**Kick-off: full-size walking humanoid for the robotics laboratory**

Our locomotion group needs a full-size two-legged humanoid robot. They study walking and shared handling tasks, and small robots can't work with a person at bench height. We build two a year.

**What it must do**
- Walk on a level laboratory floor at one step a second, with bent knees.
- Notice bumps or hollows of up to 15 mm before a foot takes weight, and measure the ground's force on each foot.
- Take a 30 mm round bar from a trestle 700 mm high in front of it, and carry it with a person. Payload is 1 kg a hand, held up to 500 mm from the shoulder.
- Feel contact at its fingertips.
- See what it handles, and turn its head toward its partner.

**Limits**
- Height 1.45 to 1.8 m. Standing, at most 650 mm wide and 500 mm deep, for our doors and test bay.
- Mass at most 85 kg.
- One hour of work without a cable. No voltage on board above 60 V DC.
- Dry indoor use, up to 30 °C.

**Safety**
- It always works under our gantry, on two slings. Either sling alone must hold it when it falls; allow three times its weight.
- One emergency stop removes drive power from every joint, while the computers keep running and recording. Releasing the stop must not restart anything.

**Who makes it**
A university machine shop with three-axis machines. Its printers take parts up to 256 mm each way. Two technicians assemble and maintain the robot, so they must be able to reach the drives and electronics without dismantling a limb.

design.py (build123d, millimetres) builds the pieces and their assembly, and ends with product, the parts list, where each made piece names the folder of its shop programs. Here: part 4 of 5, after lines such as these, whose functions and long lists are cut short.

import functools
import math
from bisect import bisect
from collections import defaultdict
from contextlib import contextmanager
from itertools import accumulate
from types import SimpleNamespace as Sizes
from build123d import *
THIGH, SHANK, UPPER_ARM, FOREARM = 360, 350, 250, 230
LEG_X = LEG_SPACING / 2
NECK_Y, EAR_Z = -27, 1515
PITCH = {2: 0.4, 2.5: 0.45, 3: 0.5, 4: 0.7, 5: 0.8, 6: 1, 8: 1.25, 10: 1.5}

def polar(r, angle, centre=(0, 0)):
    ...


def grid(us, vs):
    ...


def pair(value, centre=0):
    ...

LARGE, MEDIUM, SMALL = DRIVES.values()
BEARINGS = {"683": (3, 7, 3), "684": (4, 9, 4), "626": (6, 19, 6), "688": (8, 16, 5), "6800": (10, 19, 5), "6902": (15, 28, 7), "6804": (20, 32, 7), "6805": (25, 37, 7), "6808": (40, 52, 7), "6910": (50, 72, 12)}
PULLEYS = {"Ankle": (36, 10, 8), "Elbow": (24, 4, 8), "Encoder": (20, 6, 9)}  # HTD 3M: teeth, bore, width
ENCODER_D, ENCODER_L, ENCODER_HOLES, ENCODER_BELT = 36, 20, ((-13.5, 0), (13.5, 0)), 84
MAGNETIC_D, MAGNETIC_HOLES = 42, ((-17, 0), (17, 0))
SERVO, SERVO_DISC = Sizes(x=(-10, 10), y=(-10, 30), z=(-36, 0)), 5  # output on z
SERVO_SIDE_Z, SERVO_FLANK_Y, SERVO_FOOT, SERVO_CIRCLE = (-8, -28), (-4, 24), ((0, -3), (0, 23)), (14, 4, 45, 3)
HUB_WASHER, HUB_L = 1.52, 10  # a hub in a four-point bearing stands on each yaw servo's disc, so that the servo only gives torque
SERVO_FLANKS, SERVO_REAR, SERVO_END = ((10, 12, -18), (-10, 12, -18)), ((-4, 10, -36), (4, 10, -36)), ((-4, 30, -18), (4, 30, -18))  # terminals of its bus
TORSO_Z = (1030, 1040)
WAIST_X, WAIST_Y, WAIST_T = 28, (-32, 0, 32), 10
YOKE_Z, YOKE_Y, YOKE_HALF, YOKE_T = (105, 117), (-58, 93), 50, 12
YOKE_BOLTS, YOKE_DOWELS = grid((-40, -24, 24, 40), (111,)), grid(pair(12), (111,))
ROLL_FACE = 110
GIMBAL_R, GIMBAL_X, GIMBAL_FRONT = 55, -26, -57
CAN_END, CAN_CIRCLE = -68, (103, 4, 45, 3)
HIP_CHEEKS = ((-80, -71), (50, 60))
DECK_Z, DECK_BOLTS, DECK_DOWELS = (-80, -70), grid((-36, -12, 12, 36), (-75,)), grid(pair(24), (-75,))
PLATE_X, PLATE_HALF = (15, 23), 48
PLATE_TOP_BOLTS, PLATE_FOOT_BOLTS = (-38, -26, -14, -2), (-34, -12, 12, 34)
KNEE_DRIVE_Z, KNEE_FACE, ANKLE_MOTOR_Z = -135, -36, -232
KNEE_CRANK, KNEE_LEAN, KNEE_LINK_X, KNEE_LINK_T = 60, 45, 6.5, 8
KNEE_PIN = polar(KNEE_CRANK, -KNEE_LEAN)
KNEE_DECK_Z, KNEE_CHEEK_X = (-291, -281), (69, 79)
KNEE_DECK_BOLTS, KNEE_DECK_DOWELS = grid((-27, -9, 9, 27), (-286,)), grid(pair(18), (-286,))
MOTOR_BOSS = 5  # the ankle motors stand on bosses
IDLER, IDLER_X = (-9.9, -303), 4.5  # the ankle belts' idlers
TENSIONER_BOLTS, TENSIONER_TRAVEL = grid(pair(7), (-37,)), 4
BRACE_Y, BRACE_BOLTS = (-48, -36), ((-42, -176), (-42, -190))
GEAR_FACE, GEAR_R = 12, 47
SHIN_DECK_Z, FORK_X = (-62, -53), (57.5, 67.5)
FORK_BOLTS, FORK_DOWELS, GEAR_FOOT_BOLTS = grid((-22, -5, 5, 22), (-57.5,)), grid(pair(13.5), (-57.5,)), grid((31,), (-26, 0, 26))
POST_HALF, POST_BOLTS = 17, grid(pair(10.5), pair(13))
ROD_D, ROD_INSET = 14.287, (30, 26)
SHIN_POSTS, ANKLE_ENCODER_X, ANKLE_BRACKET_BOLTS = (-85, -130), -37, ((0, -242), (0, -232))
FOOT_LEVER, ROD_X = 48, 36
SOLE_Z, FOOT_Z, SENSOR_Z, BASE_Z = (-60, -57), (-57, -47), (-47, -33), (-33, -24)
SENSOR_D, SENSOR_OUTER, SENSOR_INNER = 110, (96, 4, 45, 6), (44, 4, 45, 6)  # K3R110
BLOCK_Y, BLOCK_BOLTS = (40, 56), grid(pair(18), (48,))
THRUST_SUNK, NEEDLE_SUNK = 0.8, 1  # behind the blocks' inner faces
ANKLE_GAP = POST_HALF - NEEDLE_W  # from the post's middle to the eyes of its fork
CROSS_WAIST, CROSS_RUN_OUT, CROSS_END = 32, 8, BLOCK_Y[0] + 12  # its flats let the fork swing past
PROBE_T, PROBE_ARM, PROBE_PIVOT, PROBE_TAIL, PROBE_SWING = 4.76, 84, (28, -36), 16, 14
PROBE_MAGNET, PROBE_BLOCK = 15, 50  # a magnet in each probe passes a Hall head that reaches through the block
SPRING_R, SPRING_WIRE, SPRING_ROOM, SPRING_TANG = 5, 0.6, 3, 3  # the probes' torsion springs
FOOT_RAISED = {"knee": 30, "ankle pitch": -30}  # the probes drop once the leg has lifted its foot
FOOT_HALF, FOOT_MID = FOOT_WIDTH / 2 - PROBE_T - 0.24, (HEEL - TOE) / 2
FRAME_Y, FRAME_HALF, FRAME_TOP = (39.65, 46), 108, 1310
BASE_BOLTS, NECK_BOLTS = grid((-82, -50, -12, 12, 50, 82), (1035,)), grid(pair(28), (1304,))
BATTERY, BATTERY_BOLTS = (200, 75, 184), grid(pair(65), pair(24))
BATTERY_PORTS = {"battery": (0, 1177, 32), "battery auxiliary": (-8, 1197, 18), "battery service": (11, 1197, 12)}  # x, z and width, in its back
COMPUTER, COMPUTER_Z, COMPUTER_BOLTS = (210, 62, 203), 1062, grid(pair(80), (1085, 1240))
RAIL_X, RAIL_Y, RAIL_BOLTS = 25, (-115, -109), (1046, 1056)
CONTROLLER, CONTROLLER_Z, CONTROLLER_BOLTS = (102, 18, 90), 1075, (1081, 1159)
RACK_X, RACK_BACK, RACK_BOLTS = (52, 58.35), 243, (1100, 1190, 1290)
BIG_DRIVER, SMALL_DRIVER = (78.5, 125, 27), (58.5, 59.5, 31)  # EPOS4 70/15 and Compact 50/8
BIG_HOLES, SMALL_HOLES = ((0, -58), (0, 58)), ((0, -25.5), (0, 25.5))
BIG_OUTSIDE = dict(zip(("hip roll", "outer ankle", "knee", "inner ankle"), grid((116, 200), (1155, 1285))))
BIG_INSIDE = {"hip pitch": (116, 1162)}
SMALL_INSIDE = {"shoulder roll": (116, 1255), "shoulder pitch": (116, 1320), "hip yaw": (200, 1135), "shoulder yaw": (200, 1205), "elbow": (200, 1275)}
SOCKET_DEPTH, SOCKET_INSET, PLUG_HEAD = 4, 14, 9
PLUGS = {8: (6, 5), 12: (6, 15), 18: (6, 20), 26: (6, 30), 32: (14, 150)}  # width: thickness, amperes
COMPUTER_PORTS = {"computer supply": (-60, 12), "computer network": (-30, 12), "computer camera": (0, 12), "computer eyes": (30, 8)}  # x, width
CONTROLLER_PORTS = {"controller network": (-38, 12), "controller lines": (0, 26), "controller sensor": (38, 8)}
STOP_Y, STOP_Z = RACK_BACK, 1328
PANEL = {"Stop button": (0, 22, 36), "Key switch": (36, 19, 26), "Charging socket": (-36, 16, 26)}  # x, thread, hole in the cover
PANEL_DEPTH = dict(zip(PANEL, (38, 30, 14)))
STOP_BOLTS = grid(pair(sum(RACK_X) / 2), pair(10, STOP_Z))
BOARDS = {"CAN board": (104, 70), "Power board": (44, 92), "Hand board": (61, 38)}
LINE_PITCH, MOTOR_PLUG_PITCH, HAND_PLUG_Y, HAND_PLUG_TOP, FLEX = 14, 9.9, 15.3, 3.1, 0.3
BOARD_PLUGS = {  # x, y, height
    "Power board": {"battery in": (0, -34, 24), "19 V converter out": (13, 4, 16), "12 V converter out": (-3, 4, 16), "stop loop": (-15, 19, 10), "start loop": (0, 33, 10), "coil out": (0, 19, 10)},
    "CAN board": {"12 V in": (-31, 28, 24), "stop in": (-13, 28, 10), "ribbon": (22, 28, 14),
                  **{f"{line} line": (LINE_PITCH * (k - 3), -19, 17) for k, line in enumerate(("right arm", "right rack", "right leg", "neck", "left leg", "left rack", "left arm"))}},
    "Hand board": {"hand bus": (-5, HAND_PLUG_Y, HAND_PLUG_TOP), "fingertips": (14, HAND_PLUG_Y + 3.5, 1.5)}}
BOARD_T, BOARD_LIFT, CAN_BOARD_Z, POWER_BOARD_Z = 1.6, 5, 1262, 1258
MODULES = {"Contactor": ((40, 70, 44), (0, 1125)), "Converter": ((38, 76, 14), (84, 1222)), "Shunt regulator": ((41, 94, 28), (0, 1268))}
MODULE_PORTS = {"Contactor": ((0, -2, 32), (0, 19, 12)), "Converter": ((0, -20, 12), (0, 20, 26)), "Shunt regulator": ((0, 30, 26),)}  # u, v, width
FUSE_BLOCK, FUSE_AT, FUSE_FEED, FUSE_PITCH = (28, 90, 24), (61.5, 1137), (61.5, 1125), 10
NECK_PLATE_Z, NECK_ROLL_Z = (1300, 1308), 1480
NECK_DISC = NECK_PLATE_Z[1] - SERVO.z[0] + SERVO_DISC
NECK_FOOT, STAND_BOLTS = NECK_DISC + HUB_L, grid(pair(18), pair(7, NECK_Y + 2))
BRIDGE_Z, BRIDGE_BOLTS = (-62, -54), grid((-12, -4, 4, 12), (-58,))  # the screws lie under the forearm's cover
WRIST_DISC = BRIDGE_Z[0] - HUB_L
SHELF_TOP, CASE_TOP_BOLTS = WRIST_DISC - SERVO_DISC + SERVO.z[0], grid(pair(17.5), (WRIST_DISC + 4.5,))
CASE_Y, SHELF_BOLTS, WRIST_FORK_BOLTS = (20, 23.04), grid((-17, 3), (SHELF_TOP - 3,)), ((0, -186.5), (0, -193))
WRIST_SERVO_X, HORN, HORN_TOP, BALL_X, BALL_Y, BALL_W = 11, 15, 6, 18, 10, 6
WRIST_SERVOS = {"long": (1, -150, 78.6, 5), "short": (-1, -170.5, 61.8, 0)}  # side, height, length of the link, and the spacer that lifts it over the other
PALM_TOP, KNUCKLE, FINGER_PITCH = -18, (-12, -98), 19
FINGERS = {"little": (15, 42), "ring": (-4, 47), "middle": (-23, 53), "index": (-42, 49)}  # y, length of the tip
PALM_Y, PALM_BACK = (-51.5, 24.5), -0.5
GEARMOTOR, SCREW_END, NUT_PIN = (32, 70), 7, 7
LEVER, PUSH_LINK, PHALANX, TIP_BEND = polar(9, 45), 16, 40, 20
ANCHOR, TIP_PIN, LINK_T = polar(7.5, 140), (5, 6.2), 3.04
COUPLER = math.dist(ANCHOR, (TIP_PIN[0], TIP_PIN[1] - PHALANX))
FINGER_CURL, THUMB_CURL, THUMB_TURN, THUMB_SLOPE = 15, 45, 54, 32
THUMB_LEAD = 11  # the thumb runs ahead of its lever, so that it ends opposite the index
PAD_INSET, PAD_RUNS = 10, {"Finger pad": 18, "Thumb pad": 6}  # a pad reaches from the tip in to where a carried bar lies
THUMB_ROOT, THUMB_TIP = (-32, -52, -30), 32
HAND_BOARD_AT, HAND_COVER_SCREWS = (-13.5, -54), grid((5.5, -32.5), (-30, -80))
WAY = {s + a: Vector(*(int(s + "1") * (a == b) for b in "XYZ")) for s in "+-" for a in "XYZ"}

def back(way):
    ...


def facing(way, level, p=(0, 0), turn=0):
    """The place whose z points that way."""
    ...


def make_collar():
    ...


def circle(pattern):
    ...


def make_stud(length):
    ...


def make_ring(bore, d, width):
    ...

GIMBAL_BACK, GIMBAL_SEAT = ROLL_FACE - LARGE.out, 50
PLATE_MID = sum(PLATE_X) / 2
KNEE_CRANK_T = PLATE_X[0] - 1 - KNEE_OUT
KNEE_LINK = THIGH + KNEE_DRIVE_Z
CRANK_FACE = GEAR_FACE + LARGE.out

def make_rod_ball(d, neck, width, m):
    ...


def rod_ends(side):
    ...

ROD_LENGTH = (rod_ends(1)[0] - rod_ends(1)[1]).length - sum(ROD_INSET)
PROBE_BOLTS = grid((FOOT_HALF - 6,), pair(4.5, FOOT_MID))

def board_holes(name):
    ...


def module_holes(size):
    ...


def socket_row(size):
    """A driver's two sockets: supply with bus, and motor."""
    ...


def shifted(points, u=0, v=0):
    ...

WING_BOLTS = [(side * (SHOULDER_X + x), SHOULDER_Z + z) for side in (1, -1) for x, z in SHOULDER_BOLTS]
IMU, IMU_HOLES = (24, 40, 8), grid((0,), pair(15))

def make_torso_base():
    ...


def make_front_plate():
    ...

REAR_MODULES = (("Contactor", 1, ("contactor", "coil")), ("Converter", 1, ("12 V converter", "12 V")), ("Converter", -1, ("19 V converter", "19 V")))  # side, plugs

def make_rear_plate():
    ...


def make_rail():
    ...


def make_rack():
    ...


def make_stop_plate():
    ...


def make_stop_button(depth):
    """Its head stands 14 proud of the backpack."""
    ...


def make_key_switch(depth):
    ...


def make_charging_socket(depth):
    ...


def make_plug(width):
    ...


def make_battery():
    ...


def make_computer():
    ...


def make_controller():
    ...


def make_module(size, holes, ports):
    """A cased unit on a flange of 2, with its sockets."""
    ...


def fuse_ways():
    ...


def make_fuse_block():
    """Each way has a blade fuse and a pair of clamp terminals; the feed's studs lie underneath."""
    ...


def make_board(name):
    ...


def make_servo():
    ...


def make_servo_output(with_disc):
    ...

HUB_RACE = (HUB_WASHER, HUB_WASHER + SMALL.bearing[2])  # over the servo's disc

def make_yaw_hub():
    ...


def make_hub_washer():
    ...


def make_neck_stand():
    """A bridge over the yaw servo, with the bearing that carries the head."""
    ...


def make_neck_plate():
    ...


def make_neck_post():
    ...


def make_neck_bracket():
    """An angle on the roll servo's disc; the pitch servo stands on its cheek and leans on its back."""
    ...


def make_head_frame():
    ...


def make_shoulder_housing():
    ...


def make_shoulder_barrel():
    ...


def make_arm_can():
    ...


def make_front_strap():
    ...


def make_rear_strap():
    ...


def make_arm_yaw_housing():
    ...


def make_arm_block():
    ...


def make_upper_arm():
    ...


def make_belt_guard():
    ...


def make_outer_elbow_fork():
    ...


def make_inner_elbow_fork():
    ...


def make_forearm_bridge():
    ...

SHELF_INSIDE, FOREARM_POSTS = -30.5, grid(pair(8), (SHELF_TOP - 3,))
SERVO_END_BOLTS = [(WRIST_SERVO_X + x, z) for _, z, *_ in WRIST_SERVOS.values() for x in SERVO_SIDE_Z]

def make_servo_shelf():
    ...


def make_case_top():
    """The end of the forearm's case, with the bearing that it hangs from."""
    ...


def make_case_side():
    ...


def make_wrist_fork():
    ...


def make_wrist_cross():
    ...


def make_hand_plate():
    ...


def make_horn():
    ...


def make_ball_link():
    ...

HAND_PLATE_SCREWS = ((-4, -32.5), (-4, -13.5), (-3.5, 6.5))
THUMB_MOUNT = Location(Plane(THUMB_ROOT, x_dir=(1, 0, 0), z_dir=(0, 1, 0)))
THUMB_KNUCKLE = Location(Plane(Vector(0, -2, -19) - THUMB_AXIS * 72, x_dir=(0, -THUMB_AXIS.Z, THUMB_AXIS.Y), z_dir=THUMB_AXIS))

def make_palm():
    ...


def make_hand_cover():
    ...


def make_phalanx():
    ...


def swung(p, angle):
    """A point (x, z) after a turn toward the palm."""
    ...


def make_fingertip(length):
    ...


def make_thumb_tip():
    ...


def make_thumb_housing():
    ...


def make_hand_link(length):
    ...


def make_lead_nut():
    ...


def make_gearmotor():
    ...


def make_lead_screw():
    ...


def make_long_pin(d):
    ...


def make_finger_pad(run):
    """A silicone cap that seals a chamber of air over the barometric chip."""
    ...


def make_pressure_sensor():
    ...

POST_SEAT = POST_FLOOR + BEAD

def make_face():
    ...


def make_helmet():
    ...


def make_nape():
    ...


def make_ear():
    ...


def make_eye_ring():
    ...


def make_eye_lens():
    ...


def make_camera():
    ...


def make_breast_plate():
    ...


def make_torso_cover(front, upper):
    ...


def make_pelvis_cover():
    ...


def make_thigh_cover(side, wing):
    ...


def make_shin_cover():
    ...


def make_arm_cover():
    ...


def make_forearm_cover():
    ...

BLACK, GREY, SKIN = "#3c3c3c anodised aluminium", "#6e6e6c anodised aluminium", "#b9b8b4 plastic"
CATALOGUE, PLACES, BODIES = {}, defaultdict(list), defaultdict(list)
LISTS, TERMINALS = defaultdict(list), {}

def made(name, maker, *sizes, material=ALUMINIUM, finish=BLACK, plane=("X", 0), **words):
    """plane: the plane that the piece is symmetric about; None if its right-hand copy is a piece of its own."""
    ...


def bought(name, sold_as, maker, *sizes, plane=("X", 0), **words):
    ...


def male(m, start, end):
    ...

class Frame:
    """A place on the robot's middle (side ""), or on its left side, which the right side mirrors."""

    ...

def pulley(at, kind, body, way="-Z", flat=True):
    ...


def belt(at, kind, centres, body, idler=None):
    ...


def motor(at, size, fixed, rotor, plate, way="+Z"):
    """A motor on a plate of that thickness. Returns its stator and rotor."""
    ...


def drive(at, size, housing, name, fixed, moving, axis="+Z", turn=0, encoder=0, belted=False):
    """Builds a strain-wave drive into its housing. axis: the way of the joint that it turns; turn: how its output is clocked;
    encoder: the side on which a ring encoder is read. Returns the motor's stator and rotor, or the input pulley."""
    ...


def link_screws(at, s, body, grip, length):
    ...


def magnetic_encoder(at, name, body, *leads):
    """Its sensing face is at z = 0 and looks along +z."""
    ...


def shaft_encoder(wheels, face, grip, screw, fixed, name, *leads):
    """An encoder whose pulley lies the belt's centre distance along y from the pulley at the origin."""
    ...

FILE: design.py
def hip(at):
    """Returns the two journals: the roll pin and the pitch motor's can."""
    roll = at * facing("-Y", ROLL_FACE)
    housing = at.put("Roll housing", "hip yoke")
    at.driven("hip roll", drive(roll, "large", housing, "hip roll", "hip yoke", "hip gimbal"), 75, 160, 3.5)
    gimbal = at.put("Hip gimbal", "hip gimbal", "+Y")
    link_screws(roll, LARGE, "hip gimbal", GIMBAL_BACK - GIMBAL_SEAT, 35)
    pin = at.put("Roll pin", "hip gimbal", "+Y", facing("-Y", GIMBAL_FRONT), press=gimbal)
    pitch = at * facing("+X", 0)
    at.driven("hip pitch", drive(pitch, "large", gimbal, "hip pitch", "hip gimbal", "thigh", encoder=1), 75, 160, 3.5)
    can = at.put("Hip motor can", "hip gimbal", "+X", facing("-X", GIMBAL_X))
    at.screws(3, 12, "hip gimbal", "+X", GIMBAL_X - 4, circle(CAN_CIRCLE))
    pitch.put("Pitch spacer", "thigh", "-Z", Pos(0, 0, LARGE.out))
    cheek = at.put("Outer hip cheek", "thigh", "-X")
    link_screws(pitch, LARGE, "thigh", HIP_CHEEKS[1][1] - 5.2 - LARGE.out, 30)
    at.put("Hip cap", "thigh", "-X", facing("+X", HIP_CHEEKS[1][1]), glue=cheek)  # it laps the link's screws and carries no load: slid in last, with low-strength retaining compound
    at.joint("hip roll", "hip yoke", "hip gimbal", "-Y", (0, ROLL_FACE - LARGE.floor, 0), range=[-15, 30])
    at.joint("hip pitch", "hip gimbal", "thigh", "+X", (LARGE.floor, 0, 0), range=[-50, 60])
    return pin, can


def ankle_motor(at, side, title):
    x, rotor = PLATE_X[1] + MOTOR_BOSS, f"{title} ankle motor"
    face = at * facing("-X" if side > 0 else "+X", side * x, (0, ANKLE_MOTOR_Z), 90 + 90 * side)
    by = motor(face, "large", "thigh", rotor, x - PLATE_X[0])
    face.joint(rotor, "thigh", rotor, "-Z" if side > 0 else "+Z")
    return by, pulley(face * Pos(0, 0, x - GEAR_FACE + 0.5), "Ankle", rotor)


def ankle_belts(at, motors, pulleys):
    """The belts go on slack, through the gap between the pulleys; then the tensioner is slid against them and clamped."""
    belts, width = {}, PULLEYS["Ankle"][2]
    for side, title, _ in LEG_SIDES:
        place = at * facing("+X", side * (GEAR_FACE - 0.5 - width / 2) - width / 2, (0, -THIGH))
        belts[title] = belt(place, "Ankle", THIGH + ANKLE_MOTOR_Z, "thigh", (IDLER[0], THIGH + IDLER[1], BEARINGS["626"][1] / 2))
        at.couple(f"{title} ankle motor", f"{title} ankle crank rotor", [pulleys[title], motors[title][1]], belt=belts[title])
    with at.group("tensioner", "+Y"):
        arm = at.put("Belt tensioner", "thigh")
        axle = at.dowel(6, 22, "thigh", "+X", 11, IDLER, press=arm)
        for side, title, out in LEG_SIDES:
            idler = f"{title} idler"
            wheel = at.bearing("626", idler, "thigh", back(out), side * (IDLER_X + BEARINGS["626"][2]), IDLER, shaft=axle)[1]
            at.joint(idler, "thigh", idler, "+X", (side * IDLER_X, *IDLER))
            at.couple(idler, f"{title} ankle motor", [wheel, motors[title][1]], belt=belts[title], crossed=True)
    at.screws(4, 16, "thigh", "-Z", KNEE_DECK_Z[1], TENSIONER_BOLTS)


def thigh(at):
    """Returns the knee's crank, the two ankle motors with their pulleys, and the two decks."""
    housing = at.put("Knee housing", "thigh")
    gear = at * facing("+X", KNEE_FACE, (0, KNEE_DRIVE_Z))
    at.driven("knee", drive(gear, "large", housing, "knee crank", "thigh", "knee crank", turn=-90 - KNEE_LEAN), 75, 160, 3.5)
    output = gear * Rot(0, 0, -90 - KNEE_LEAN)
    with output.group("knee crank", "-Z"):  # the pin is pressed in on the bench, so that the gear's bearing takes none of the force
        crank = output.put("Knee crank", "knee crank", None, Pos(0, 0, LARGE.out))
        pin = output.put("Crank pin", "knee crank", "-Z", Pos(0, 0, LARGE.out + KNEE_CRANK_T), press=crank)
    link_screws(output, LARGE, "knee crank", KNEE_CRANK_T - 5.2, 20)
    output.put("Encoder magnet", "knee crank", "-Z", Pos(0, 0, LARGE.out + KNEE_CRANK_T + 5), glue=pin)
    gear.joint("knee crank", "thigh", "knee crank", "+Z", (0, 0, LARGE.floor))
    motors = {"inner": ankle_motor(at, -1, "inner")}
    at.put("Thigh brace", "thigh", "-X")
    at.screws(4, 12, "thigh", "+X", 4.2 - PLATE_X[1], BRACE_BOLTS)
    with at.group("outer thigh plate", "-X"):
        plate = at.put("Thigh plate", "thigh")
        at.bearing("6902", "thigh", "knee crank", "+X", PLATE_X[0], (0, KNEE_DRIVE_Z), plate, journal=pin)
        motors["outer"] = ankle_motor(at, 1, "outer")
    at.screws(4, 12, "thigh", "-X", PLATE_X[1] - 4.2, BRACE_BOLTS)
    magnetic_encoder(at * facing("-X", PLATE_X[1], (0, KNEE_DRIVE_Z)), "knee encoder", "thigh", -45, 45)
    upper = at.put("Thigh deck", "thigh", "-Z")
    at.screws(4, 12, "thigh", "-Z", DECK_Z[1] - 4.2, grid(pair(PLATE_MID), PLATE_TOP_BOLTS))
    lower = at.put("Knee deck", "thigh", "+Z")
    at.screws(4, 16, "thigh", "+Z", KNEE_DECK_Z[0] + 4.2, grid(pair(PLATE_MID), PLATE_FOOT_BOLTS))
    return crank, motors, (upper, lower)


LEG_SIDES = ((1, "outer", "+X"), (-1, "inner", "-X"))


def shank(at):
    """Returns the gear housings, their input pulleys and the knee's pins."""
    housings, pulleys, pins = [], {}, []
    deck = at.put("Shin deck", "shank")
    post = at.put("Shin post", "shank", "+Z")
    at.screws(6, 20, "shank", "-Z", SHIN_DECK_Z[1], POST_BOLTS, "ISO10642")
    for side, title, out in LEG_SIDES:
        crank, half = f"{title} ankle crank", at * Rot(0, 0, 90 - 90 * side)
        with at.group(f"{title} ankle gear", "-Z"):
            housings.append(at.put("Ankle housing" if side > 0 else "Ankle housing right", "shank"))
            gear = at * facing(out, side * GEAR_FACE)
            pulleys[title] = drive(gear, "large", housings[-1], crank, "shank", crank, "+Z" if side > 0 else "-Z", -90, belted=True)
            output = gear * Rot(0, 0, -90)
            output.put("Ankle crank", crank, "-Z", Pos(0, 0, LARGE.out))
            link_screws(output, LARGE, crank, FORK_X[0] - 1 - CRANK_FACE - 5.2, 12)
        at.screws(5, 16, "shank", "+Z", SHIN_DECK_Z[0] + 5.2, [(side * x, y) for x, y in GEAR_FOOT_BOLTS[::2]])
        at.joint(crank, "shank", crank, "+X", (side * (GEAR_FACE + LARGE.floor), 0, 0))
        fork = half.put("Shin fork", "shank", "-X")
        half.dowels(4, "shank", "-X", FORK_X[0], FORK_DOWELS, deck)
        half.screws(4, 16, "shank", "-X", FORK_X[1] - 4.2, FORK_BOLTS)
        pins.append(half.put("Knee pin", "shank", "-X", facing("+X", FORK_X[1]), press=fork))
        at.put("Ankle needle bearing", "shank", back(out), facing(out, side * ANKLE_GAP, (0, -SHANK)), press=post)
    for side, _, out in LEG_SIDES:
        at.put("Ankle thrust washer", "shank", "+Z", facing(back(out), side * ANKLE_GAP, (0, -SHANK)), glue=post)
    return housings, pulleys, pins


def ankle_rod(at, side, title):
    top, bottom = rod_ends(side)
    along, rod = (top - bottom).normalized(), f"{title} ankle rod"
    square = lambda v: (v - along * v.dot(along)).normalized()
    eye = lambda p, z: Location(Plane(p, x_dir=along.cross(square(z)), z_dir=square(z)))
    at.step([at.copy("Ball stud", f"{title} ankle crank", facing("-Y", top.Y, (top.X, top.Z))), at.copy("Ball socket", rod, eye(top, WAY["-Y"]))], "+Y")
    line = at * Location(Plane(bottom + along * ROD_INSET[1], x_dir=square(WAY["+X"]), z_dir=along))
    line.put("Lock nut M8", rod, "+Z", Pos(0, 0, ROD_LENGTH))
    line.put("Ankle rod", rod, "+Z")
    with line.group("rod end", "+Z"):
        at.step([at.copy("Rod end", rod, eye(bottom, WAY["+X"])), at.copy("Rod end ball", "foot", facing("+X", bottom.X, (bottom.Y, bottom.Z)))], None)
        line.put("Lock nut M8", rod, "-Z", Pos(0, 0, -4))
    at.joint(rod, f"{title} ankle crank", rod, tuple(along), tuple(top), "ball")
    at.loop(rod, "foot", "+X", tuple(bottom), type="ball")


def ground_probes(at, title):
    """A block on the foot's edge with a probe toward each corner."""
    y, z = PROBE_PIVOT
    raised = {at.name(joint): angle for joint, angle in FOOT_RAISED.items()}
    with at.group("probes", "-Z"):
        block = at.put("Probe block", "foot")
        at.put("Probe sensor", "foot", "+X", glue=block)
        at.terminal(f"{title} probes", "foot", (-16, 20 if title == "outer" else -20, z))
        for end in (1, -1):
            probe = f"{title} probe {(3 - end) // 2}"
            pin = at.dowel(3, 16, "foot", "-X", PROBE_T - 16, (end * (y - PROBE_TAIL), z), press=block)
            pivot = at * facing("+X", 0, (end * y, z))
            spring = pivot.put("Probe spring right" if end > 0 else "Probe spring", "foot", "-Z")
            arm = at.put("Ground probe", probe, "-X", Pos(PROBE_T / 2 + 0.1, end * y, z) * Rot(0, 0, 90 - 90 * end) * Pos(-PROBE_T / 2, 0, 0))
            at.put("Encoder magnet", probe, "-X", facing("+X", 0.3, (end * (y + PROBE_MAGNET), z)), glue=arm)
            pivot.put("Probe screw", "foot", "-Z", Pos(0, 0, -SPRING_ROOM))
            at.joint(probe, "foot", probe, "-X" if end > 0 else "+X", (PROBE_T / 2, end * y, z), range=[-PROBE_SWING, PROBE_SWING], holds_by="load", after=raised)
            LISTS["stops"] += [{"joint": at.name(probe), "at": angle, "between": [arm, pin]} for angle in pair(PROBE_SWING)]
            LISTS["springs"].append({"copy": spring, "from": [at.name("foot"), pivot.point((0, -SPRING_R, -SPRING_ROOM - SPRING_TANG))], "to": [at.name(probe), pivot.point((0, SPRING_R, SPRING_TANG))]})


def foot(at):
    """Returns the ankle's cross."""
    plate = at.put("Foot plate", "foot")
    at.put("Force sensor", "foot", "-Z")
    at.rim("force sensor", "foot", SENSOR_D, sum(SENSOR_Z) / 2, 125, 160)
    at.rim("force sensor branch", "foot", SENSOR_D, sum(SENSOR_Z) / 2, 20)
    at.screws(6, 20, "foot", "+Z", FOOT_Z[0], circle(SENSOR_OUTER), "ISO10642")
    for side, title, _ in LEG_SIDES:
        ground_probes(at * Pos(side * FOOT_HALF, FOOT_MID, 0) * Rot(0, 0, 90 - 90 * side), title)
        at.screws(4, 16, "foot", "+Z", FOOT_Z[0] + 4.2, [(side * x, y) for x, y in PROBE_BOLTS])
    at.put("Sole", "foot", "+Z", glue=plate)
    with at.group("ankle base", "-Z"):
        at.put("Ankle base", "foot")
        cross = at.put("Ankle cross", "ankle cross", "-Z", facing("+Y", 0))
        at.put("Encoder magnet", "ankle cross", "-Y", facing("+Y", CROSS_END), glue=cross)
        for name, turn in (("Heel block", 0), ("Toe block", 180)):
            end = at * Rot(0, 0, turn)
            with end.group("block", "-Y"):
                block = end.put(name, "foot")
                end.put("Ankle needle bearing", "foot", "+Y", facing("+Y", BLOCK_Y[0] + NEEDLE_SUNK), press=block)
                end.put("Ankle thrust washer", "foot", "+Y", facing("-Y", BLOCK_Y[0] + THRUST_SUNK), glue=block)
            end.screws(5, 12, "foot", "+Z", BASE_Z[0] + 5.2, BLOCK_BOLTS)
        magnetic_encoder(at * facing("-Y", BLOCK_Y[1]), "heel encoder", "foot", 135, 225)
    at.screws(6, 20, "foot", "-Z", BASE_Z[1], circle(SENSOR_INNER), "ISO10642")
    return cross


def leg(at, yoke):
    """The frame is at the hip's centre."""
    knee, ankle = at * Pos(0, 0, -THIGH), at * Pos(0, 0, -THIGH - SHANK)
    with at.group("leg", "+Z"):
        roll_pin, can = hip(at)
        with at.group("thigh", "+Z"):
            crank, motors, decks = thigh(at)
        at.dowels(4, "thigh", "-X", HIP_CHEEKS[1][0], DECK_DOWELS, decks[0])
        at.screws(5, 20, "thigh", "-X", HIP_CHEEKS[1][1], DECK_BOLTS, "ISO10642")
        with at.group("inner cheek", "+X"):
            at.bearing("6808", "thigh", "hip gimbal", "-X", HIP_CHEEKS[0][1], housing=at.put("Inner hip cheek", "thigh"), shaft=can)
        at.dowels(4, "thigh", "+X", HIP_CHEEKS[0][1], DECK_DOWELS, decks[0])
        at.screws(5, 20, "thigh", "+X", HIP_CHEEKS[0][0], DECK_BOLTS, "ISO10642")
        with at.group("shank", "+Z"):
            housings, pulleys, pins = shank(knee)
            shin_cover(knee)
        for (side, title, out), pin in zip(LEG_SIDES, pins):
            half = at * Rot(0, 0, 90 - 90 * side)
            with half.group("knee cheek", "-X"):
                half.bearing("6805", "thigh", "shank", "+X", KNEE_CHEEK_X[0], (0, -THIGH), half.put("Knee cheek", "thigh"), pin)
            half.dowels(4, "thigh", "-X", KNEE_CHEEK_X[0], KNEE_DECK_DOWELS, decks[1])
            half.screws(4, 16, "thigh", "-X", KNEE_CHEEK_X[1] - 4.2, KNEE_DECK_BOLTS)
            ankle_rod(knee, side, title)
        ankle_belts(at, motors, pulleys)
        eye = at * Pos(KNEE_LINK_X, KNEE_PIN[0], KNEE_DRIVE_Z + KNEE_PIN[1])
        with at.group("knee link", "-Y"):
            link = eye.put("Knee link", "knee link")
            for z in (0, -KNEE_LINK):
                eye.put("Knee link bush", "knee link", "+X", facing("+X", -KNEE_LINK_T / 2, (0, z)), press=link)
        eye.dowel(10, 14, "knee crank", "-X", -7, (0, 0), press=crank)
        knee.dowel(10, 60, "shank", "-X", -30, KNEE_PIN, press=housings)
        with at.group("foot", "+Z"):
            cross = foot(ankle)
        ankle.put("Ankle pin", "ankle cross", "+X", facing("-X", 0), press=cross)
        for side, _, out in LEG_SIDES:
            ankle.screws(8, 30, "foot", back(out), side * (ROD_X + 9), [(-FOOT_LEVER, 0)])
        wheels = ankle * facing("+X", -27.5)
        first = pulley(wheels, "Encoder", "ankle cross", "+Z", False)
        with at.group("ankle encoder", "+X"):
            knee.put("Encoder bracket", "shank")
            second = shaft_encoder(wheels, ANKLE_ENCODER_X + 27.5, 4.8, 10, "shank", "ankle encoder", 45, -45)
        knee.screws(3, 25, "shank", "+X", ANKLE_ENCODER_X + 5, ANKLE_BRACKET_BOLTS)
        at.couple("ankle encoder", "ankle pitch", [first, second], belt=belt(wheels, "Encoder", ENCODER_BELT, "shank"))
        thigh_covers(at)
    at.dowels(5, "hip yoke", "-Y", YOKE_Y[1], YOKE_DOWELS, yoke)
    at.screws(5, 20, "hip yoke", "-Y", YOKE_Y[1] + YOKE_T - 5.2, YOKE_BOLTS)
    wheels = at * facing("-Y", YOKE_Y[0] - YOKE_T - 1)
    with at.group("yoke front", "+Y"):
        at.bearing("6902", "hip yoke", "hip gimbal", "-Y", YOKE_Y[0], housing=at.put("Yoke front", "hip yoke"), journal=roll_pin)
        second = shaft_encoder(wheels, -YOKE_T - 1, 6, 12, "hip yoke", "roll encoder", 180, 0)
    at.dowels(5, "hip yoke", "+Y", YOKE_Y[0], YOKE_DOWELS, yoke)
    at.screws(5, 20, "hip yoke", "+Y", YOKE_Y[0] - YOKE_T + 5.2, YOKE_BOLTS)
    first = pulley(wheels, "Encoder", "hip gimbal", flat=False)
    at.couple("roll encoder", "hip roll", [first, second], belt=belt(wheels, "Encoder", ENCODER_BELT, "hip yoke"))
    knee.joint("knee", "thigh", "shank", "+X", range=[-5, 90])
    eye.joint("knee link", "knee crank", "knee link", "+X")
    eye.loop("knee link", "shank", "+X", (0, 0, -KNEE_LINK))
    ankle.joint("ankle pitch", "shank", "ankle cross", "+X", range=[-50, 40])
    ankle.joint("ankle roll", "ankle cross", "foot", "-Y", range=[-20, 20])
    at.driven("ankle pitch", motors["outer"][0], 80, 120, 4.5, **{"with": at.name("ankle roll")})
    at.driven("ankle roll", motors["inner"][0], 60, 90, 4.5, **{"with": at.name("ankle pitch")})

def catalogue_upper():
    for name, maker in (("Torso base", make_torso_base), ("Front plate", make_front_plate), ("Rear plate", make_rear_plate), ("Rail", make_rail), ("Stop plate", make_stop_plate),
                        ("Neck plate", make_neck_plate), ("Neck post", make_neck_post), ("Neck bracket", make_neck_bracket), ("Arm motor can", make_arm_can),
                        ("Front strap", make_front_strap), ("Rear strap", make_rear_strap), ("Arm yaw housing", make_arm_yaw_housing), ("Arm block", make_arm_block),
                        ("Forearm bridge", make_forearm_bridge), ("Wrist fork", make_wrist_fork), ("Wrist cross", make_wrist_cross),
                        ("Yaw hub", make_yaw_hub), ("Hub washer", make_hub_washer), ("Neck stand", make_neck_stand), ("Case top", make_case_top)):
        made(name, maker)
    for name, maker in (("Shoulder housing", make_shoulder_housing), ("Upper arm", make_upper_arm), ("Belt guard", make_belt_guard), ("Outer elbow fork", make_outer_elbow_fork),
                        ("Inner elbow fork", make_inner_elbow_fork), ("Servo shelf", make_servo_shelf)):
        made(name, maker, plane=("Y", 0))
    made("Rack", make_rack, plane=("X", sum(RACK_X) / 2))
    made("Case side", make_case_side, plane=("Y", sum(CASE_Y) / 2))
    made("Shoulder barrel", make_shoulder_barrel, plane=None)
    made("Hand plate", make_hand_plate, plane=None)
    for name, length in (("Push link", PUSH_LINK), ("Coupler link", COUPLER)):
        made(name, make_hand_link, length)
    made("Lead nut", make_lead_nut, material="brass C360", finish="brass", plane=("Y", 0))
    for name, d in (("Knuckle pin", 3), ("Anchor pin", 2)):
        made(name, make_long_pin, d, material="stainless steel 303", finish="stainless steel")
    dark = {"material": "PLA", "finish": "#3a3a3a plastic"}
    made("Palm", make_palm, plane=None, **dark)
    made("Hand cover", make_hand_cover, plane=("Y", HAND_BOARD_AT[0]), **dark)
    made("Phalanx", make_phalanx, plane=("Y", 0), **dark)
    made("Thumb tip", make_thumb_tip, plane=("Y", 0), **dark)
    made("Thumb housing", make_thumb_housing, plane=None, **dark)
    made("Head frame", make_head_frame, **dark)
    for finger, (_, length) in FINGERS.items():
        made(f"{finger.capitalize()} fingertip", make_fingertip, length, plane=("Y", 0), **dark)
    for name, run in PAD_RUNS.items():
        made(name, make_finger_pad, run, material="silicone", finish="dark grey rubber")
    for name in BOARDS:
        made(name, make_board, name, material="FR4", finish="blue plastic" if name == "CAN board" else "green plastic")
    skin = {"material": "PLA", "finish": SKIN}
    for name, maker in (("Face", make_face), ("Helmet", make_helmet), ("Nape", make_nape), ("Ear", make_ear), ("Eye ring", make_eye_ring), ("Collar", make_collar),
                        ("Breast plate", make_breast_plate), ("Pelvis cover", make_pelvis_cover)):
        made(name, maker, **skin)
    made("Eye lens", make_eye_lens, material="resin", finish="#b2b6d2 plastic")
    for name, (front, upper) in TORSO_COVERS.items():
        made(name, make_torso_cover, front, upper, plane=None, **skin)
    for name, side, wing in (("Outer thigh cover", 1, False), ("Inner thigh cover", -1, False), ("Hip wing", 1, True)):
        made(name, make_thigh_cover, side, wing, plane=None, **skin)
    made("Shin cover", make_shin_cover, plane=None, **skin)
    made("Arm cover", make_arm_cover, plane=None, **skin)
    made("Forearm cover", make_forearm_cover, plane=None, **skin)
    cased = {"material": "aluminium", "finish": "#343434 paint"}
    bought("Battery", "lithium-ion battery 11S6P 40 V 27 Ah 150 A with protection board, thermistor, fuse, remote switch, charging port and 20 A auxiliary outlet", make_battery,
           grams=5500, material="ABS", finish="black plastic")
    bought("Computer", "mini PC 19 V 230 W with laptop processor, 8 GB graphics and fans", make_computer, grams=1900, **cased)
    bought("Controller", "cased Zynq-7020 module 12 V 8 W", make_controller, grams=190, material="aluminium", finish="#484848 paint")
    bought("Large driver", "maxon EPOS4 70/15 motor driver 70 V 15 A, 30 A peak", make_module, BIG_DRIVER, BIG_HOLES, socket_row(BIG_DRIVER), grams=372, **cased)
    bought("Small driver", "maxon EPOS4 Compact 50/8 motor driver 50 V 8 A, 30 A peak", make_module, SMALL_DRIVER, SMALL_HOLES, socket_row(SMALL_DRIVER), grams=86, material="FR4", finish="green plastic")
    for name, sold_as, grams in (("Contactor", "DC contactor 60 V 150 A with precharge, two outlets and two auxiliary contacts, coil 30 to 48 V", 260),
                                 ("Converter", "DC-DC converter 30 to 60 V in, 12 to 19 V out, 300 W", 95), ("Shunt regulator", "shunt regulator 25 A with braking resistor, set to 48 V", 150)):
        bought(name, sold_as, make_module, MODULES[name][0], module_holes(MODULES[name][0]), MODULE_PORTS[name], grams=grams, **cased)
    bought("Fuse block", "fuse block 58 V 150 A with minus bar, seven ways with blade fuses of 20 and 25 A", make_fuse_block, plane=("Y", 0), grams=110, material="PBT-GF30 V0", finish="black plastic")
    bought("Inertial unit", "Xsens MTi-1 inertial unit 3.3 V on its carrier", make_module, IMU, tuple(IMU_HOLES), socket_row(IMU), grams=9, material="FR4", finish="orange plastic")
    for name, sold_as, maker, grams, material, finish in (("Stop button", "emergency stop button 22 mm, two break contacts 60 V 2 A", make_stop_button, 30, "PA6", "red plastic"),
                                                          ("Key switch", "key switch 19 mm, off, on and start, 60 V 2 A", make_key_switch, 35, "zinc", "chrome"),
                                                          ("Charging socket", "panel socket 16 mm, three poles, 60 V 10 A", make_charging_socket, 10, "zinc", "chrome")):
        d = PANEL[name][1]
        bought(name, sold_as, maker, PANEL_DEPTH[name], grams=grams, material=material, finish=finish, threads=[{"male": True, "d": d, "pitch": 1, "from": (0, 0, 0), "to": (0, 0, -12)}])
        bought(f"Ring nut M{d}", f"ring nut M{d} x 1", make_ring, d, d + 6, 4, grams=round(d / 20, 1), material="PA6", finish="black plastic",
               threads=[{"male": False, "d": d, "pitch": 1, "from": (0, 0, 0), "to": (0, 0, 4)}])
    bought("Camera", "Intel RealSense D435 depth camera 5 V USB", make_camera, grams=72, material="aluminium", finish=GREY)
    bought("Eye light", "blue LED ring 5 V 0.3 W", make_ring, 10, 32, 2, grams=3, material="FR4", finish="white plastic")
    bought("Board spacer", "nylon spacer 3.2 x 6 x 5", make_ring, 3.2, 6, BOARD_LIFT, grams=0.12, material="PA6", finish="white plastic")
    servo = "compact metal-geared bus servo 12 V, 3.5 N m"
    bought("Servo", servo, make_servo, grams=66, material="aluminium", finish="#4a4644 paint")
    bought("Servo disc", servo, make_servo_output, True, grams=4, material="aluminium", finish=GREY)
    bought("Servo spline", servo, make_servo_output, False, grams=1.5, material="steel")
    bought("Horn", "aluminium servo horn with 25-tooth spline, M2 hole at 15", make_horn, grams=2, material="aluminium", finish=BLACK)
    bought("Ball link", "ball link M3, ball 5.5", make_ball_link, grams=0.6, material="aluminium", finish=BLACK)
    bought("Link ball", "ball link M3, ball 5.5", make_rod_ball, 5.5, 3, BALL_W, 2, grams=0.5, material="steel")
    bought("Ball spacer", "spacer 2.1 x 5 x 5", make_ring, 2.1, 5, WRIST_SERVOS["long"][3], grams=0.2, material="aluminium", finish=BLACK)
    gearmotor = "16 mm geared DC motor 12 V 2 W with encoder and M4 lead screw"
    bought("Gearmotor", gearmotor, make_gearmotor, grams=27, material="steel")
    bought("Lead screw", gearmotor, make_lead_screw, grams=3, material="steel", threads=[male(4, (0, 0, GEARMOTOR[0] - 2), (0, 0, SCREW_END))])
    bought("Pressure sensor", "barometric pressure sensor 3.3 V SPI on a flex lead", make_pressure_sensor, grams=0.04, material="FR4")


TORSO_COVERS = {"Lower chest cover": (True, False), "Upper chest cover": (True, True), "Lower pack cover": (False, False), "Upper pack cover": (False, True)}
SIDES = ("left", "right")


def plug(at, name, width, unit, way="-Z"):
    """A keyed plug in a socket whose mouth is at z = 0. Leads leave by its key, by its back and by its top."""
    thick, amperes = PLUGS[width]
    kind = bought(f"Plug {width:g}", f"keyed latching plug {width:g} wide, 60 V {amperes} A", make_plug, width, grams=round(width * thick / 30, 1), material="PA6", finish="black plastic")
    at.put(kind, "torso", way, press=unit)
    for ending, y in (("", thick / 2 + 2), (" on", -thick / 2 - 2)):
        at.terminal(name + ending, "torso", (0, y, PLUG_HEAD / 2))
    at.terminal(name + " top", "torso", (0, 0, PLUG_HEAD))


def module(at, name, *plugs):
    """A flanged unit on a face at z = 0, with the plugs in its sockets."""
    size, holes, ports = CATALOGUE[name].sizes
    unit = at.put(name, "torso", "-Z")
    at.screws(3, 6, "torso", "-Z", 2, holes)
    for (u, v, width), title in zip(ports, plugs):
        plug(at * Pos(u, v, size[2]), title, width, unit)


def board_terminals(at, name, body):
    for title, (x, y, height) in BOARD_PLUGS[name].items():
        at.terminal(title, body, (at.sign * x, y, BOARD_T + height))


def board(at, name, way="-Z"):
    at.step([at.copy("Board spacer", "torso", Pos(*p)) for p in board_holes(name)], "-Z")
    at.put(name, "torso", way, Pos(0, 0, BOARD_LIFT))
    at.screws(3, 12, "torso", "-Z", BOARD_LIFT + BOARD_T, board_holes(name))
    board_terminals(at * Pos(0, 0, BOARD_LIFT), name, "torso")


def rack(at):
    """A rack with the five large and five small drivers of one side, and their fuses."""
    with at.group("rack", "-Y"):
        at.put("Rack", "torso")
        for name, way, x, places, turn in (("Large driver", "+X", RACK_X[1], BIG_OUTSIDE, 180), ("Large driver", "-X", RACK_X[0], BIG_INSIDE, 180), ("Small driver", "-X", RACK_X[0], SMALL_INSIDE, 90)):
            for joint, p in places.items():
                module(at * facing(way, x, p, turn if p[0] > RACK_BACK / 2 else -turn), name, f"{joint} supply", f"{joint} driver")
        fuses = at * facing("+X", RACK_X[1], FUSE_AT)
        fuses.put("Fuse block", "torso", "-Z")
        fuses.screws(3, 6, "torso", "-Z", 2, module_holes(FUSE_BLOCK))
        for name, v in fuse_ways().items():
            fuses.terminal(f"{name} fuse", "torso", (7.5, v, FUSE_BLOCK[2] + 4))
    at.terminal("fuse block", "torso", (RACK_X[1], *FUSE_FEED))
    at.terminal("contactor outlet", "torso", (MODULES["Contactor"][0][0] / 2 - 1, *FUSE_FEED))
    at.screws(4, 16, "torso", "+Y", FRAME_Y[0], grid((sum(RACK_X) / 2,), RACK_BOLTS), "ISO10642")


def servo(at, name, fixed, moving, way, leads, output="Servo disc"):
    """leads: where the bus enters and leaves its case."""
    for ending, p in zip(("", " on"), leads):
        at.terminal(f"{name} servo{ending}", fixed, p)
    return at.unit(("Servo", output), (fixed, moving), way)


def yaw_bearing(at, holder, housing, turning, way):
    """The bearing and hub over a servo's disc, whose face is at z = 0; the bearing enters its holder that way."""
    inner, outer = at.unit(("Small output bearing inner", "Small output bearing outer"), (turning, housing), way, Pos(0, 0, HUB_RACE[0]))
    LISTS["joins"].append([outer, holder, "press"])
    at.put("Yaw hub", turning, "-Z", press=inner)


def torso(at):
    at.put("Torso base", "torso")
    for side in SIDES:
        post = Frame(side, Pos(WAIST_X, 0, 0))
        post.put("Waist post", "torso", "+Z")
        post.screws(5, 16, "torso", "-Z", TORSO_Z[1] - 6.2, grid((0,), WAIST_Y))
        encoder = Frame(side, Pos(LEG_X, 0, 0)) * facing("-Z", TORSO_Z[0] - ENCODER_L, turn=90)
        encoder.put("Magnetic encoder", "torso", "-Z")
        encoder.screws(3, 25, "torso", "-Z", 0, MAGNETIC_HOLES)
        encoder.rim("yaw encoder", "torso", MAGNETIC_D, -ENCODER_L / 2, 155, 25)
    module(at * facing("-Z", TORSO_Z[0]), "Inertial unit", "inertial unit")
    battery = at.put("Battery", "torso", "-Z")
    at.screws(5, 16, "torso", "+Z", TORSO_Z[0], BATTERY_BOLTS)
    with at.group("back", "-Y"):
        at.put("Rear plate", "torso")
        with at.group("neck plate", "+Y"):
            at.put("Neck plate", "torso")
            yaw_servo = at * Pos(0, NECK_Y, NECK_DISC - SERVO_DISC)
            at.driven("neck yaw", servo(yaw_servo, "neck yaw", "torso", "neck", "-Z", SERVO_FLANKS), 1.2, 2, 3.5)
            yaw_servo.screws(3, 8, "torso", "+Z", SERVO.z[0] - 4, SERVO_FOOT)
            stand = at.put("Neck stand", "torso", "-Z")
            at.screws(4, 16, "torso", "+Z", NECK_PLATE_Z[0], STAND_BOLTS)
            yaw_servo.put("Hub washer", "neck", "-Z", Pos(0, 0, SERVO_DISC))
            yaw_bearing(at * Pos(0, NECK_Y, NECK_DISC), stand, "torso", "neck", "-Z")
        at.screws(4, 16, "torso", "-Y", FRAME_Y[1], NECK_BOLTS)
        board(at * facing("+Y", FRAME_Y[1], (0, POWER_BOARD_Z), 180), "Power board")
        for name, side, plugs in REAR_MODULES:
            x, z = MODULES[name][1]
            module(at * facing("+Y", FRAME_Y[1], (side * x, z), 180), name, *plugs)
        for side in SIDES:
            rack(Frame(side))
        board(at * facing("-Y", FRAME_Y[0], (0, CAN_BOARD_Z)), "CAN board", [(0, 0, 10), (0, -80, 0), (0, 0, 80)])
        with at.group("stop", "-Y"):
            at.put("Stop plate", "torso")
            for name, (x, d, _) in PANEL.items():
                face = at * facing("+Y", STOP_Y + LINK_T, (x, STOP_Z))
                face.put(name, "torso", "-Z")
                face.put(f"Ring nut M{d}", "torso", "+Z", Pos(0, 0, -LINK_T - 4))
                for ending, u in (("", -4), (" on", 4)):
                    face.terminal(name.lower() + ending, "torso", (u, 0, -PANEL_DEPTH[name]))
        at.screws(3, 10, "torso", "-Y", STOP_Y + LINK_T, STOP_BOLTS)
    at.screws(4, 16, "torso", "-Y", FRAME_Y[1], BASE_BOLTS)
    for name, (x, z, width) in BATTERY_PORTS.items():
        plug(at * facing("+Y", BATTERY[1] / 2, (x, z), 180), name, width, battery, [(0, 0, 70), (0, -260, 0)])


def torso_front(at):
    """The front plate closes the frame once both shoulders lie on the rear plate."""
    with at.group("front", "+Y"):
        at.put("Front plate", "torso")
        module(at * facing("+Y", -FRAME_Y[0], MODULES["Shunt regulator"][1], -90), "Shunt regulator", "shunt")
        computer = at.put("Computer", "torso", "+Y")
        for name, (x, width) in COMPUTER_PORTS.items():
            plug(at * Pos(x, -FRAME_Y[1] - COMPUTER[1] / 2, COMPUTER_Z + COMPUTER[2]), name, width, computer)
        at.screws(4, 14, "torso", "-Y", -FRAME_Y[0], COMPUTER_BOLTS, "ISO10642")
        at.step([at.copy("Rail", "torso", Pos(x, 0, 0)) for x in pair(RAIL_X)], "+Y")
        at.screws(4, 16, "torso", "-Y", -FRAME_Y[0], grid(pair(RAIL_X), RAIL_BOLTS), "ISO10642")
        controller = at.put("Controller", "torso", "+Y")
        for name, (x, width) in CONTROLLER_PORTS.items():
            plug(at * Pos(x, RAIL_Y[0] - CONTROLLER[1] / 2, CONTROLLER_Z + CONTROLLER[2]), name, width, controller)
        at.screws(3, 20, "torso", "+Y", RAIL_Y[0] - CONTROLLER[1] + 3.2, grid(pair(RAIL_X), CONTROLLER_BOLTS))
    at.screws(4, 16, "torso", "+Y", -FRAME_Y[1], [*BASE_BOLTS, *NECK_BOLTS])
    at.screws(4, 14, "torso", "+Y", -FRAME_Y[1], WING_BOLTS)


def meeting(p, a, q, b):
    """The point that lies a from p and b from q, left of the line from p to q."""
    d = math.dist(p, q)
    return polar(a, math.degrees(math.atan2(q[1] - p[1], q[0] - p[0]) + math.acos((a * a + d * d - b * b) / (2 * a * d))), p)


def hanging(p, q):
    """The place of a link that runs from p to q in a digit's plane."""
    return Pos(p[0], 0, p[1]) * Rot(0, math.degrees(math.atan2(p[0] - q[0], p[1] - q[1])), 0)


def fingertip_sensor(at, body, tip, length, cap):
    seat_floor = at * facing("-X", -3.5, (0, PAD_INSET - length), 180)
    seat_floor.put("Pressure sensor", body, "-Z", glue=tip)
    seat_floor.put(cap, body, "-Z", press=tip)
    seat_floor.terminal(f"{body} sensor", body, (0, 0, 0))


def push_rod(at, name, base, lever_piece, curl):
    """The push link and nut on a digit's lever. Returns the nut."""
    lever = swung(LEVER, curl)
    pin = (NUT_PIN, lever[1] + math.sqrt(PUSH_LINK ** 2 - (NUT_PIN - lever[0]) ** 2))
    at.put("Push link", f"{name} link", "-Z", hanging(pin, lever))
    at.dowel(2, 12, name, "+Y", 6, lever, glue=lever_piece)
    nut = at.put("Lead nut", f"{name} nut", "-Z", Pos(0, 0, pin[1]))
    at.dowel(2, 8, f"{name} nut", "+Y", 4, pin, glue=nut)
    at.joint(name, base, name, "+Y", range=[-curl, 90 - curl])
    at.joint(f"{name} link", name, f"{name} link", "+Y", (lever[0], 0, lever[1]))
    at.joint(f"{name} nut", base, f"{name} nut", "+Z", (0, 0, pin[1]), "slide")
    at.loop(f"{name} link", f"{name} nut", "+Y", (pin[0], 0, pin[1]))
    return nut


def gearmotor(at, name, base, housing, nut):
    case, screw = at.unit(("Gearmotor", "Lead screw"), (base, f"{name} screw"), "-Z")
    LISTS["joins"].append([case, housing, "glue"])
    at.joint(f"{name} screw", base, f"{name} screw", "+Z", (0, 0, GEARMOTOR[0]))
    at.couple(f"{name} screw", f"{name} nut", [screw, nut], ratio=-at.sign * 360 / PITCH[4])
    at.driven(name, [case, screw], 0.3, 0.5, 0.5)
    at.terminal(f"{name} motor", base, (0, 0, GEARMOTOR[1]))


def finger(at, name, palm):
    middle = swung((0, -PHALANX), FINGER_CURL)
    pin = meeting(ANCHOR, COUPLER, middle, math.hypot(*TIP_PIN))
    curl = math.degrees(math.atan2(*TIP_PIN[::-1]) - math.atan2(pin[1] - middle[1], pin[0] - middle[0]))
    end = at * Pos(middle[0], 0, middle[1]) * Rot(0, curl + TIP_BEND, 0)
    with at.group(name, "+Z"):
        with end.group("tip", None):
            tip = end.put(f"{name.capitalize()} fingertip", f"{name} tip")
            fingertip_sensor(end, f"{name} tip", tip, FINGERS[name][1], "Finger pad")
            at.put("Coupler link", f"{name} coupler", "-X", hanging(ANCHOR, pin))
            at.dowel(2, 6, f"{name} tip", "+Y", 3, pin, glue=tip)
        rod = (Vector(pin[0], 0, pin[1]) - Vector(ANCHOR[0], 0, ANCHOR[1])).normalized()
        phalanx = at.put("Phalanx", name, tuple(rod), Rot(0, FINGER_CURL, 0))
        at.dowel(2, 12, name, "+Y", 6, middle, glue=phalanx)
        nut = push_rod(at, name, "hand", phalanx, FINGER_CURL)
    gearmotor(at, name, "hand", palm, nut)
    end.joint(f"{name} tip", name, f"{name} tip", "+Y")
    at.joint(f"{name} coupler", f"{name} tip", f"{name} coupler", "+Y", (pin[0], 0, pin[1]))
    at.loop(f"{name} coupler", "hand", "+Y", (ANCHOR[0], 0, ANCHOR[1]))
    seat = PAD_INSET - FINGERS[name][1]  # the sensor's lead runs along the finger's back, with a loop at each joint
    stops = [(f"{name} tip", end, ((2, seat), (5.5, seat + 0.4), (6.6, seat + 3), (6.8, seat + 9), (6.8, -14), (8, -8))),
             (name, at * Rot(0, FINGER_CURL, 0), ((11.5, -39), (8, -29), (7.2, -22), (7.6, -15), (10, -10))),
             ("hand", at, ((16.5, -2), (14.5, 6), (13.3, 12), (13.5, 20)))]
    stops = [(body, frame.point((x, 0, z))) for body, frame, points in stops for x, z in points]
    aside = math.copysign(2.5, TERMINALS[at.name("fingertips")][1][1] - FINGERS[name][0])
    at.cable(f"{name} tip sensor", "fingertips", FLEX, [*stops, ("hand", at.point((14, aside, 24)))])


def hand(at):
    """Returns the hand's plate."""
    palm, back_face = at.put("Palm", "hand"), at * facing("+X", PALM_BACK, HAND_BOARD_AT, 180)
    board_terminals(back_face, "Hand board", "hand")
    for k, name in enumerate(("little", "thumb root", "ring", "middle", "thumb", "index")):
        back_face.terminal(f"{name} bridge", "hand", (MOTOR_PLUG_PITCH * (k - 2.5), -HAND_PLUG_Y, BOARD_T + HAND_PLUG_TOP))
    for name, (y, _) in FINGERS.items():
        finger(at * Pos(KNUCKLE[0], y, KNUCKLE[1]), name, palm)
    for name, p in (("Knuckle pin", KNUCKLE), ("Anchor pin", shifted([ANCHOR], *KNUCKLE)[0])):
        at.put(name, "hand", "-Y", facing("+Y", PALM_Y[0], p), glue=palm)
    root = at * THUMB_MOUNT
    turned_root = root * Rot(0, THUMB_TURN + THUMB_LEAD, 0)
    end = turned_root * THUMB_KNUCKLE
    with root.group("thumb", "+Z"):
        housing = turned_root.put("Thumb housing", "thumb root")
        with end.group("thumb tip", "+Z"):
            tip = end.put("Thumb tip", "thumb", None, Rot(0, THUMB_CURL, 0))
            fingertip_sensor(end * Rot(0, THUMB_CURL, 0), "thumb", tip, THUMB_TIP, "Thumb pad")
            nut = push_rod(end, "thumb", "thumb root", tip, THUMB_CURL)
        end.dowel(3, 18, "thumb root", "+Y", 9, (0, 0), glue=housing)
        gearmotor(end, "thumb", "thumb root", housing, nut)
        nut = push_rod(root, "thumb root", "hand", housing, THUMB_TURN)
    root.dowel(3, 20, "hand", "+Y", 10, (0, 0), glue=palm)
    gearmotor(root, "thumb root", "hand", palm, nut)
    back_face.put("Hand board", "hand", "-Z")
    back_face.screws(2.2, 6.5, "hand", "-Z", BOARD_T, board_holes("Hand board"), "TAPPING")
    at.put("Hand cover", "hand", "-X")
    at.screws(2.2, 6.5, "hand", "-X", 1.5, HAND_COVER_SCREWS, "TAPPING")
    plate = at.put("Hand plate", "hand", "-Z")
    at.screws(2.9, 13, "hand", "-Z", PALM_TOP + 5, HAND_PLATE_SCREWS, "TAPPING")
    return plate


def wrist_link(name):
    """A wrist servo's axis, and the two balls of its link."""
    side, z, length, spacer = WRIST_SERVOS[name]
    hub, low, x = (-side * 10, z), (side * BALL_Y, -FOREARM), WRIST_SERVO_X + HORN_TOP + spacer + BALL_W / 2
    rise = math.sqrt(length ** 2 - (x - BALL_X) ** 2)
    high = meeting(hub, HORN, low, rise) if side > 0 else meeting(low, rise, hub, HORN)
    return hub, Vector(x, *high), Vector(BALL_X, *low)


def forearm(at):
    """The case with its three servos. Returns the two wrist servos."""
    top = at * Pos(0, 0, WRIST_DISC - SERVO_DISC) * Rot(0, 0, 90)
    at.put("Servo shelf", "forearm")
    at.driven("wrist yaw", servo(top, "wrist yaw", "forearm", "elbow", "-Z", SERVO_FLANKS), 1.2, 2, 3.5)
    top.screws(3, 10, "forearm", "+Z", SERVO.z[0] - 6, SERVO_FOOT)
    top.put("Hub washer", "elbow", "-Z", Pos(0, 0, SERVO_DISC))
    with at.group("case top", "-Z"):
        yaw_bearing(at * Pos(0, 0, WRIST_DISC), at.put("Case top", "forearm"), "forearm", "elbow", "+Z")
    at.put("Forearm bridge", "elbow", "-Z")
    at.screws(3, 18, "elbow", "-Z", BRIDGE_Z[1] - 3.2, circle(SERVO_CIRCLE))
    at.put("Case side", "forearm", "-Y")
    servos = {}
    for name, (side, *_) in WRIST_SERVOS.items():
        hub, high, _ = wrist_link(name)
        axis, horn = at * facing("+X", WRIST_SERVO_X, hub), f"{name} horn"
        servos[name] = servo(axis * Rot(0, 0, -90 * side), name, "forearm", horn, "-Z", SERVO_REAR, "Servo spline")
        axis.put("Horn", horn, "-Z", Rot(0, 0, math.degrees(math.atan2(high.Z - hub[1], high.Y - hub[0])) - 90), press=servos[name][1])
        axis.screws(3, 8, horn, "-Z", HORN_TOP, [(0, 0)], "ISO10642")
        axis.joint(horn, "forearm", horn, "+Z")
    at.put("Wrist fork", "forearm", "+Y")
    at.put("Case side", "forearm", "+Y", Pos(0, -sum(CASE_Y), 0))
    for way, y in (("-Y", CASE_Y[1]), ("+Y", -CASE_Y[1])):
        at.screws(3, 8, "forearm", way, y, [*CASE_TOP_BOLTS, *SHELF_BOLTS, *WRIST_FORK_BOLTS])
        at.screws(3, 6, "forearm", way, y, SERVO_END_BOLTS)
    return servos


def wrist(at, servos):
    centre = at * Pos(0, 0, -FOREARM)
    cross = centre.put("Wrist cross", "wrist cross", "+Z")
    centre.dowel(3, 20, "wrist cross", "+Y", 10, (0, 0), press=cross)
    at.put("Forearm cover", "forearm", "+Z")
    at.screws(3, 8, "forearm", "+X", SHELF_INSIDE - POST_SEAT, FOREARM_POSTS)
    with at.group("hand", "+Z"):
        hand(centre)
    centre.dowel(3, 8, "wrist cross", "+X", -2, (0, 0), press=cross)
    centre.dowel(3, 12, "wrist cross", "-X", 2, (0, 0), press=cross)
    for name, (_, _, length, spacer) in WRIST_SERVOS.items():
        _, high, low = wrist_link(name)
        link, horn, rod, along = f"{name} wrist link", f"{name} horn", int(length - 14), (high - low).normalized()
        square = (WAY["+X"] - along * along.X).normalized()
        line = at * Location(Plane(low, x_dir=along.cross(square), z_dir=square))
        ball = lambda body, p: at.copy("Link ball", body, facing("+X", p.X, (p.Y, p.Z)))
        if spacer:
            at.put("Ball spacer", horn, "-X", facing("+X", WRIST_SERVO_X + HORN_TOP, (high.Y, high.Z)))
        with at.group("link", "-X"):
            line.step([line.copy("Ball link", link), ball("hand", low)], None)
            line.put(bought(f"Link rod M3x{rod}", f"ROD M3x{rod}", make_stud, rod), link, "-Y", facing("+Y", (length + rod) / 2))
            line.step([line.copy("Ball link", link, Pos(0, length, 0) * Rot(0, 0, 180)), ball(horn, high)], "-Y")
        for body, p, screw in ((horn, high, 16 if spacer else 10), ("hand", low, 12)):
            at.screws(2, screw, body, "-X", p.X + BALL_W / 2, [(p.Y, p.Z)])
        line.joint(link, f"{name} horn", link, "+Y", (0, length, 0), "ball")
        line.loop(link, "hand", "+Z", type="ball")
    at.joint("wrist yaw", "elbow", "forearm", "+Z", (0, 0, WRIST_DISC + HUB_L / 2), range=[-90, 90])
    centre.joint("wrist roll", "forearm", "wrist cross", "+Y", range=[-20, 20])
    centre.joint("wrist pitch", "wrist cross", "hand", "+X", range=[-20, 20])
    at.driven("wrist roll", servos["long"], 1.8, 2.2, 2.5, **{"with": at.name("wrist pitch")})
    at.driven("wrist pitch", servos["short"], 1.8, 2.2, 2.5, **{"with": at.name("wrist roll")})
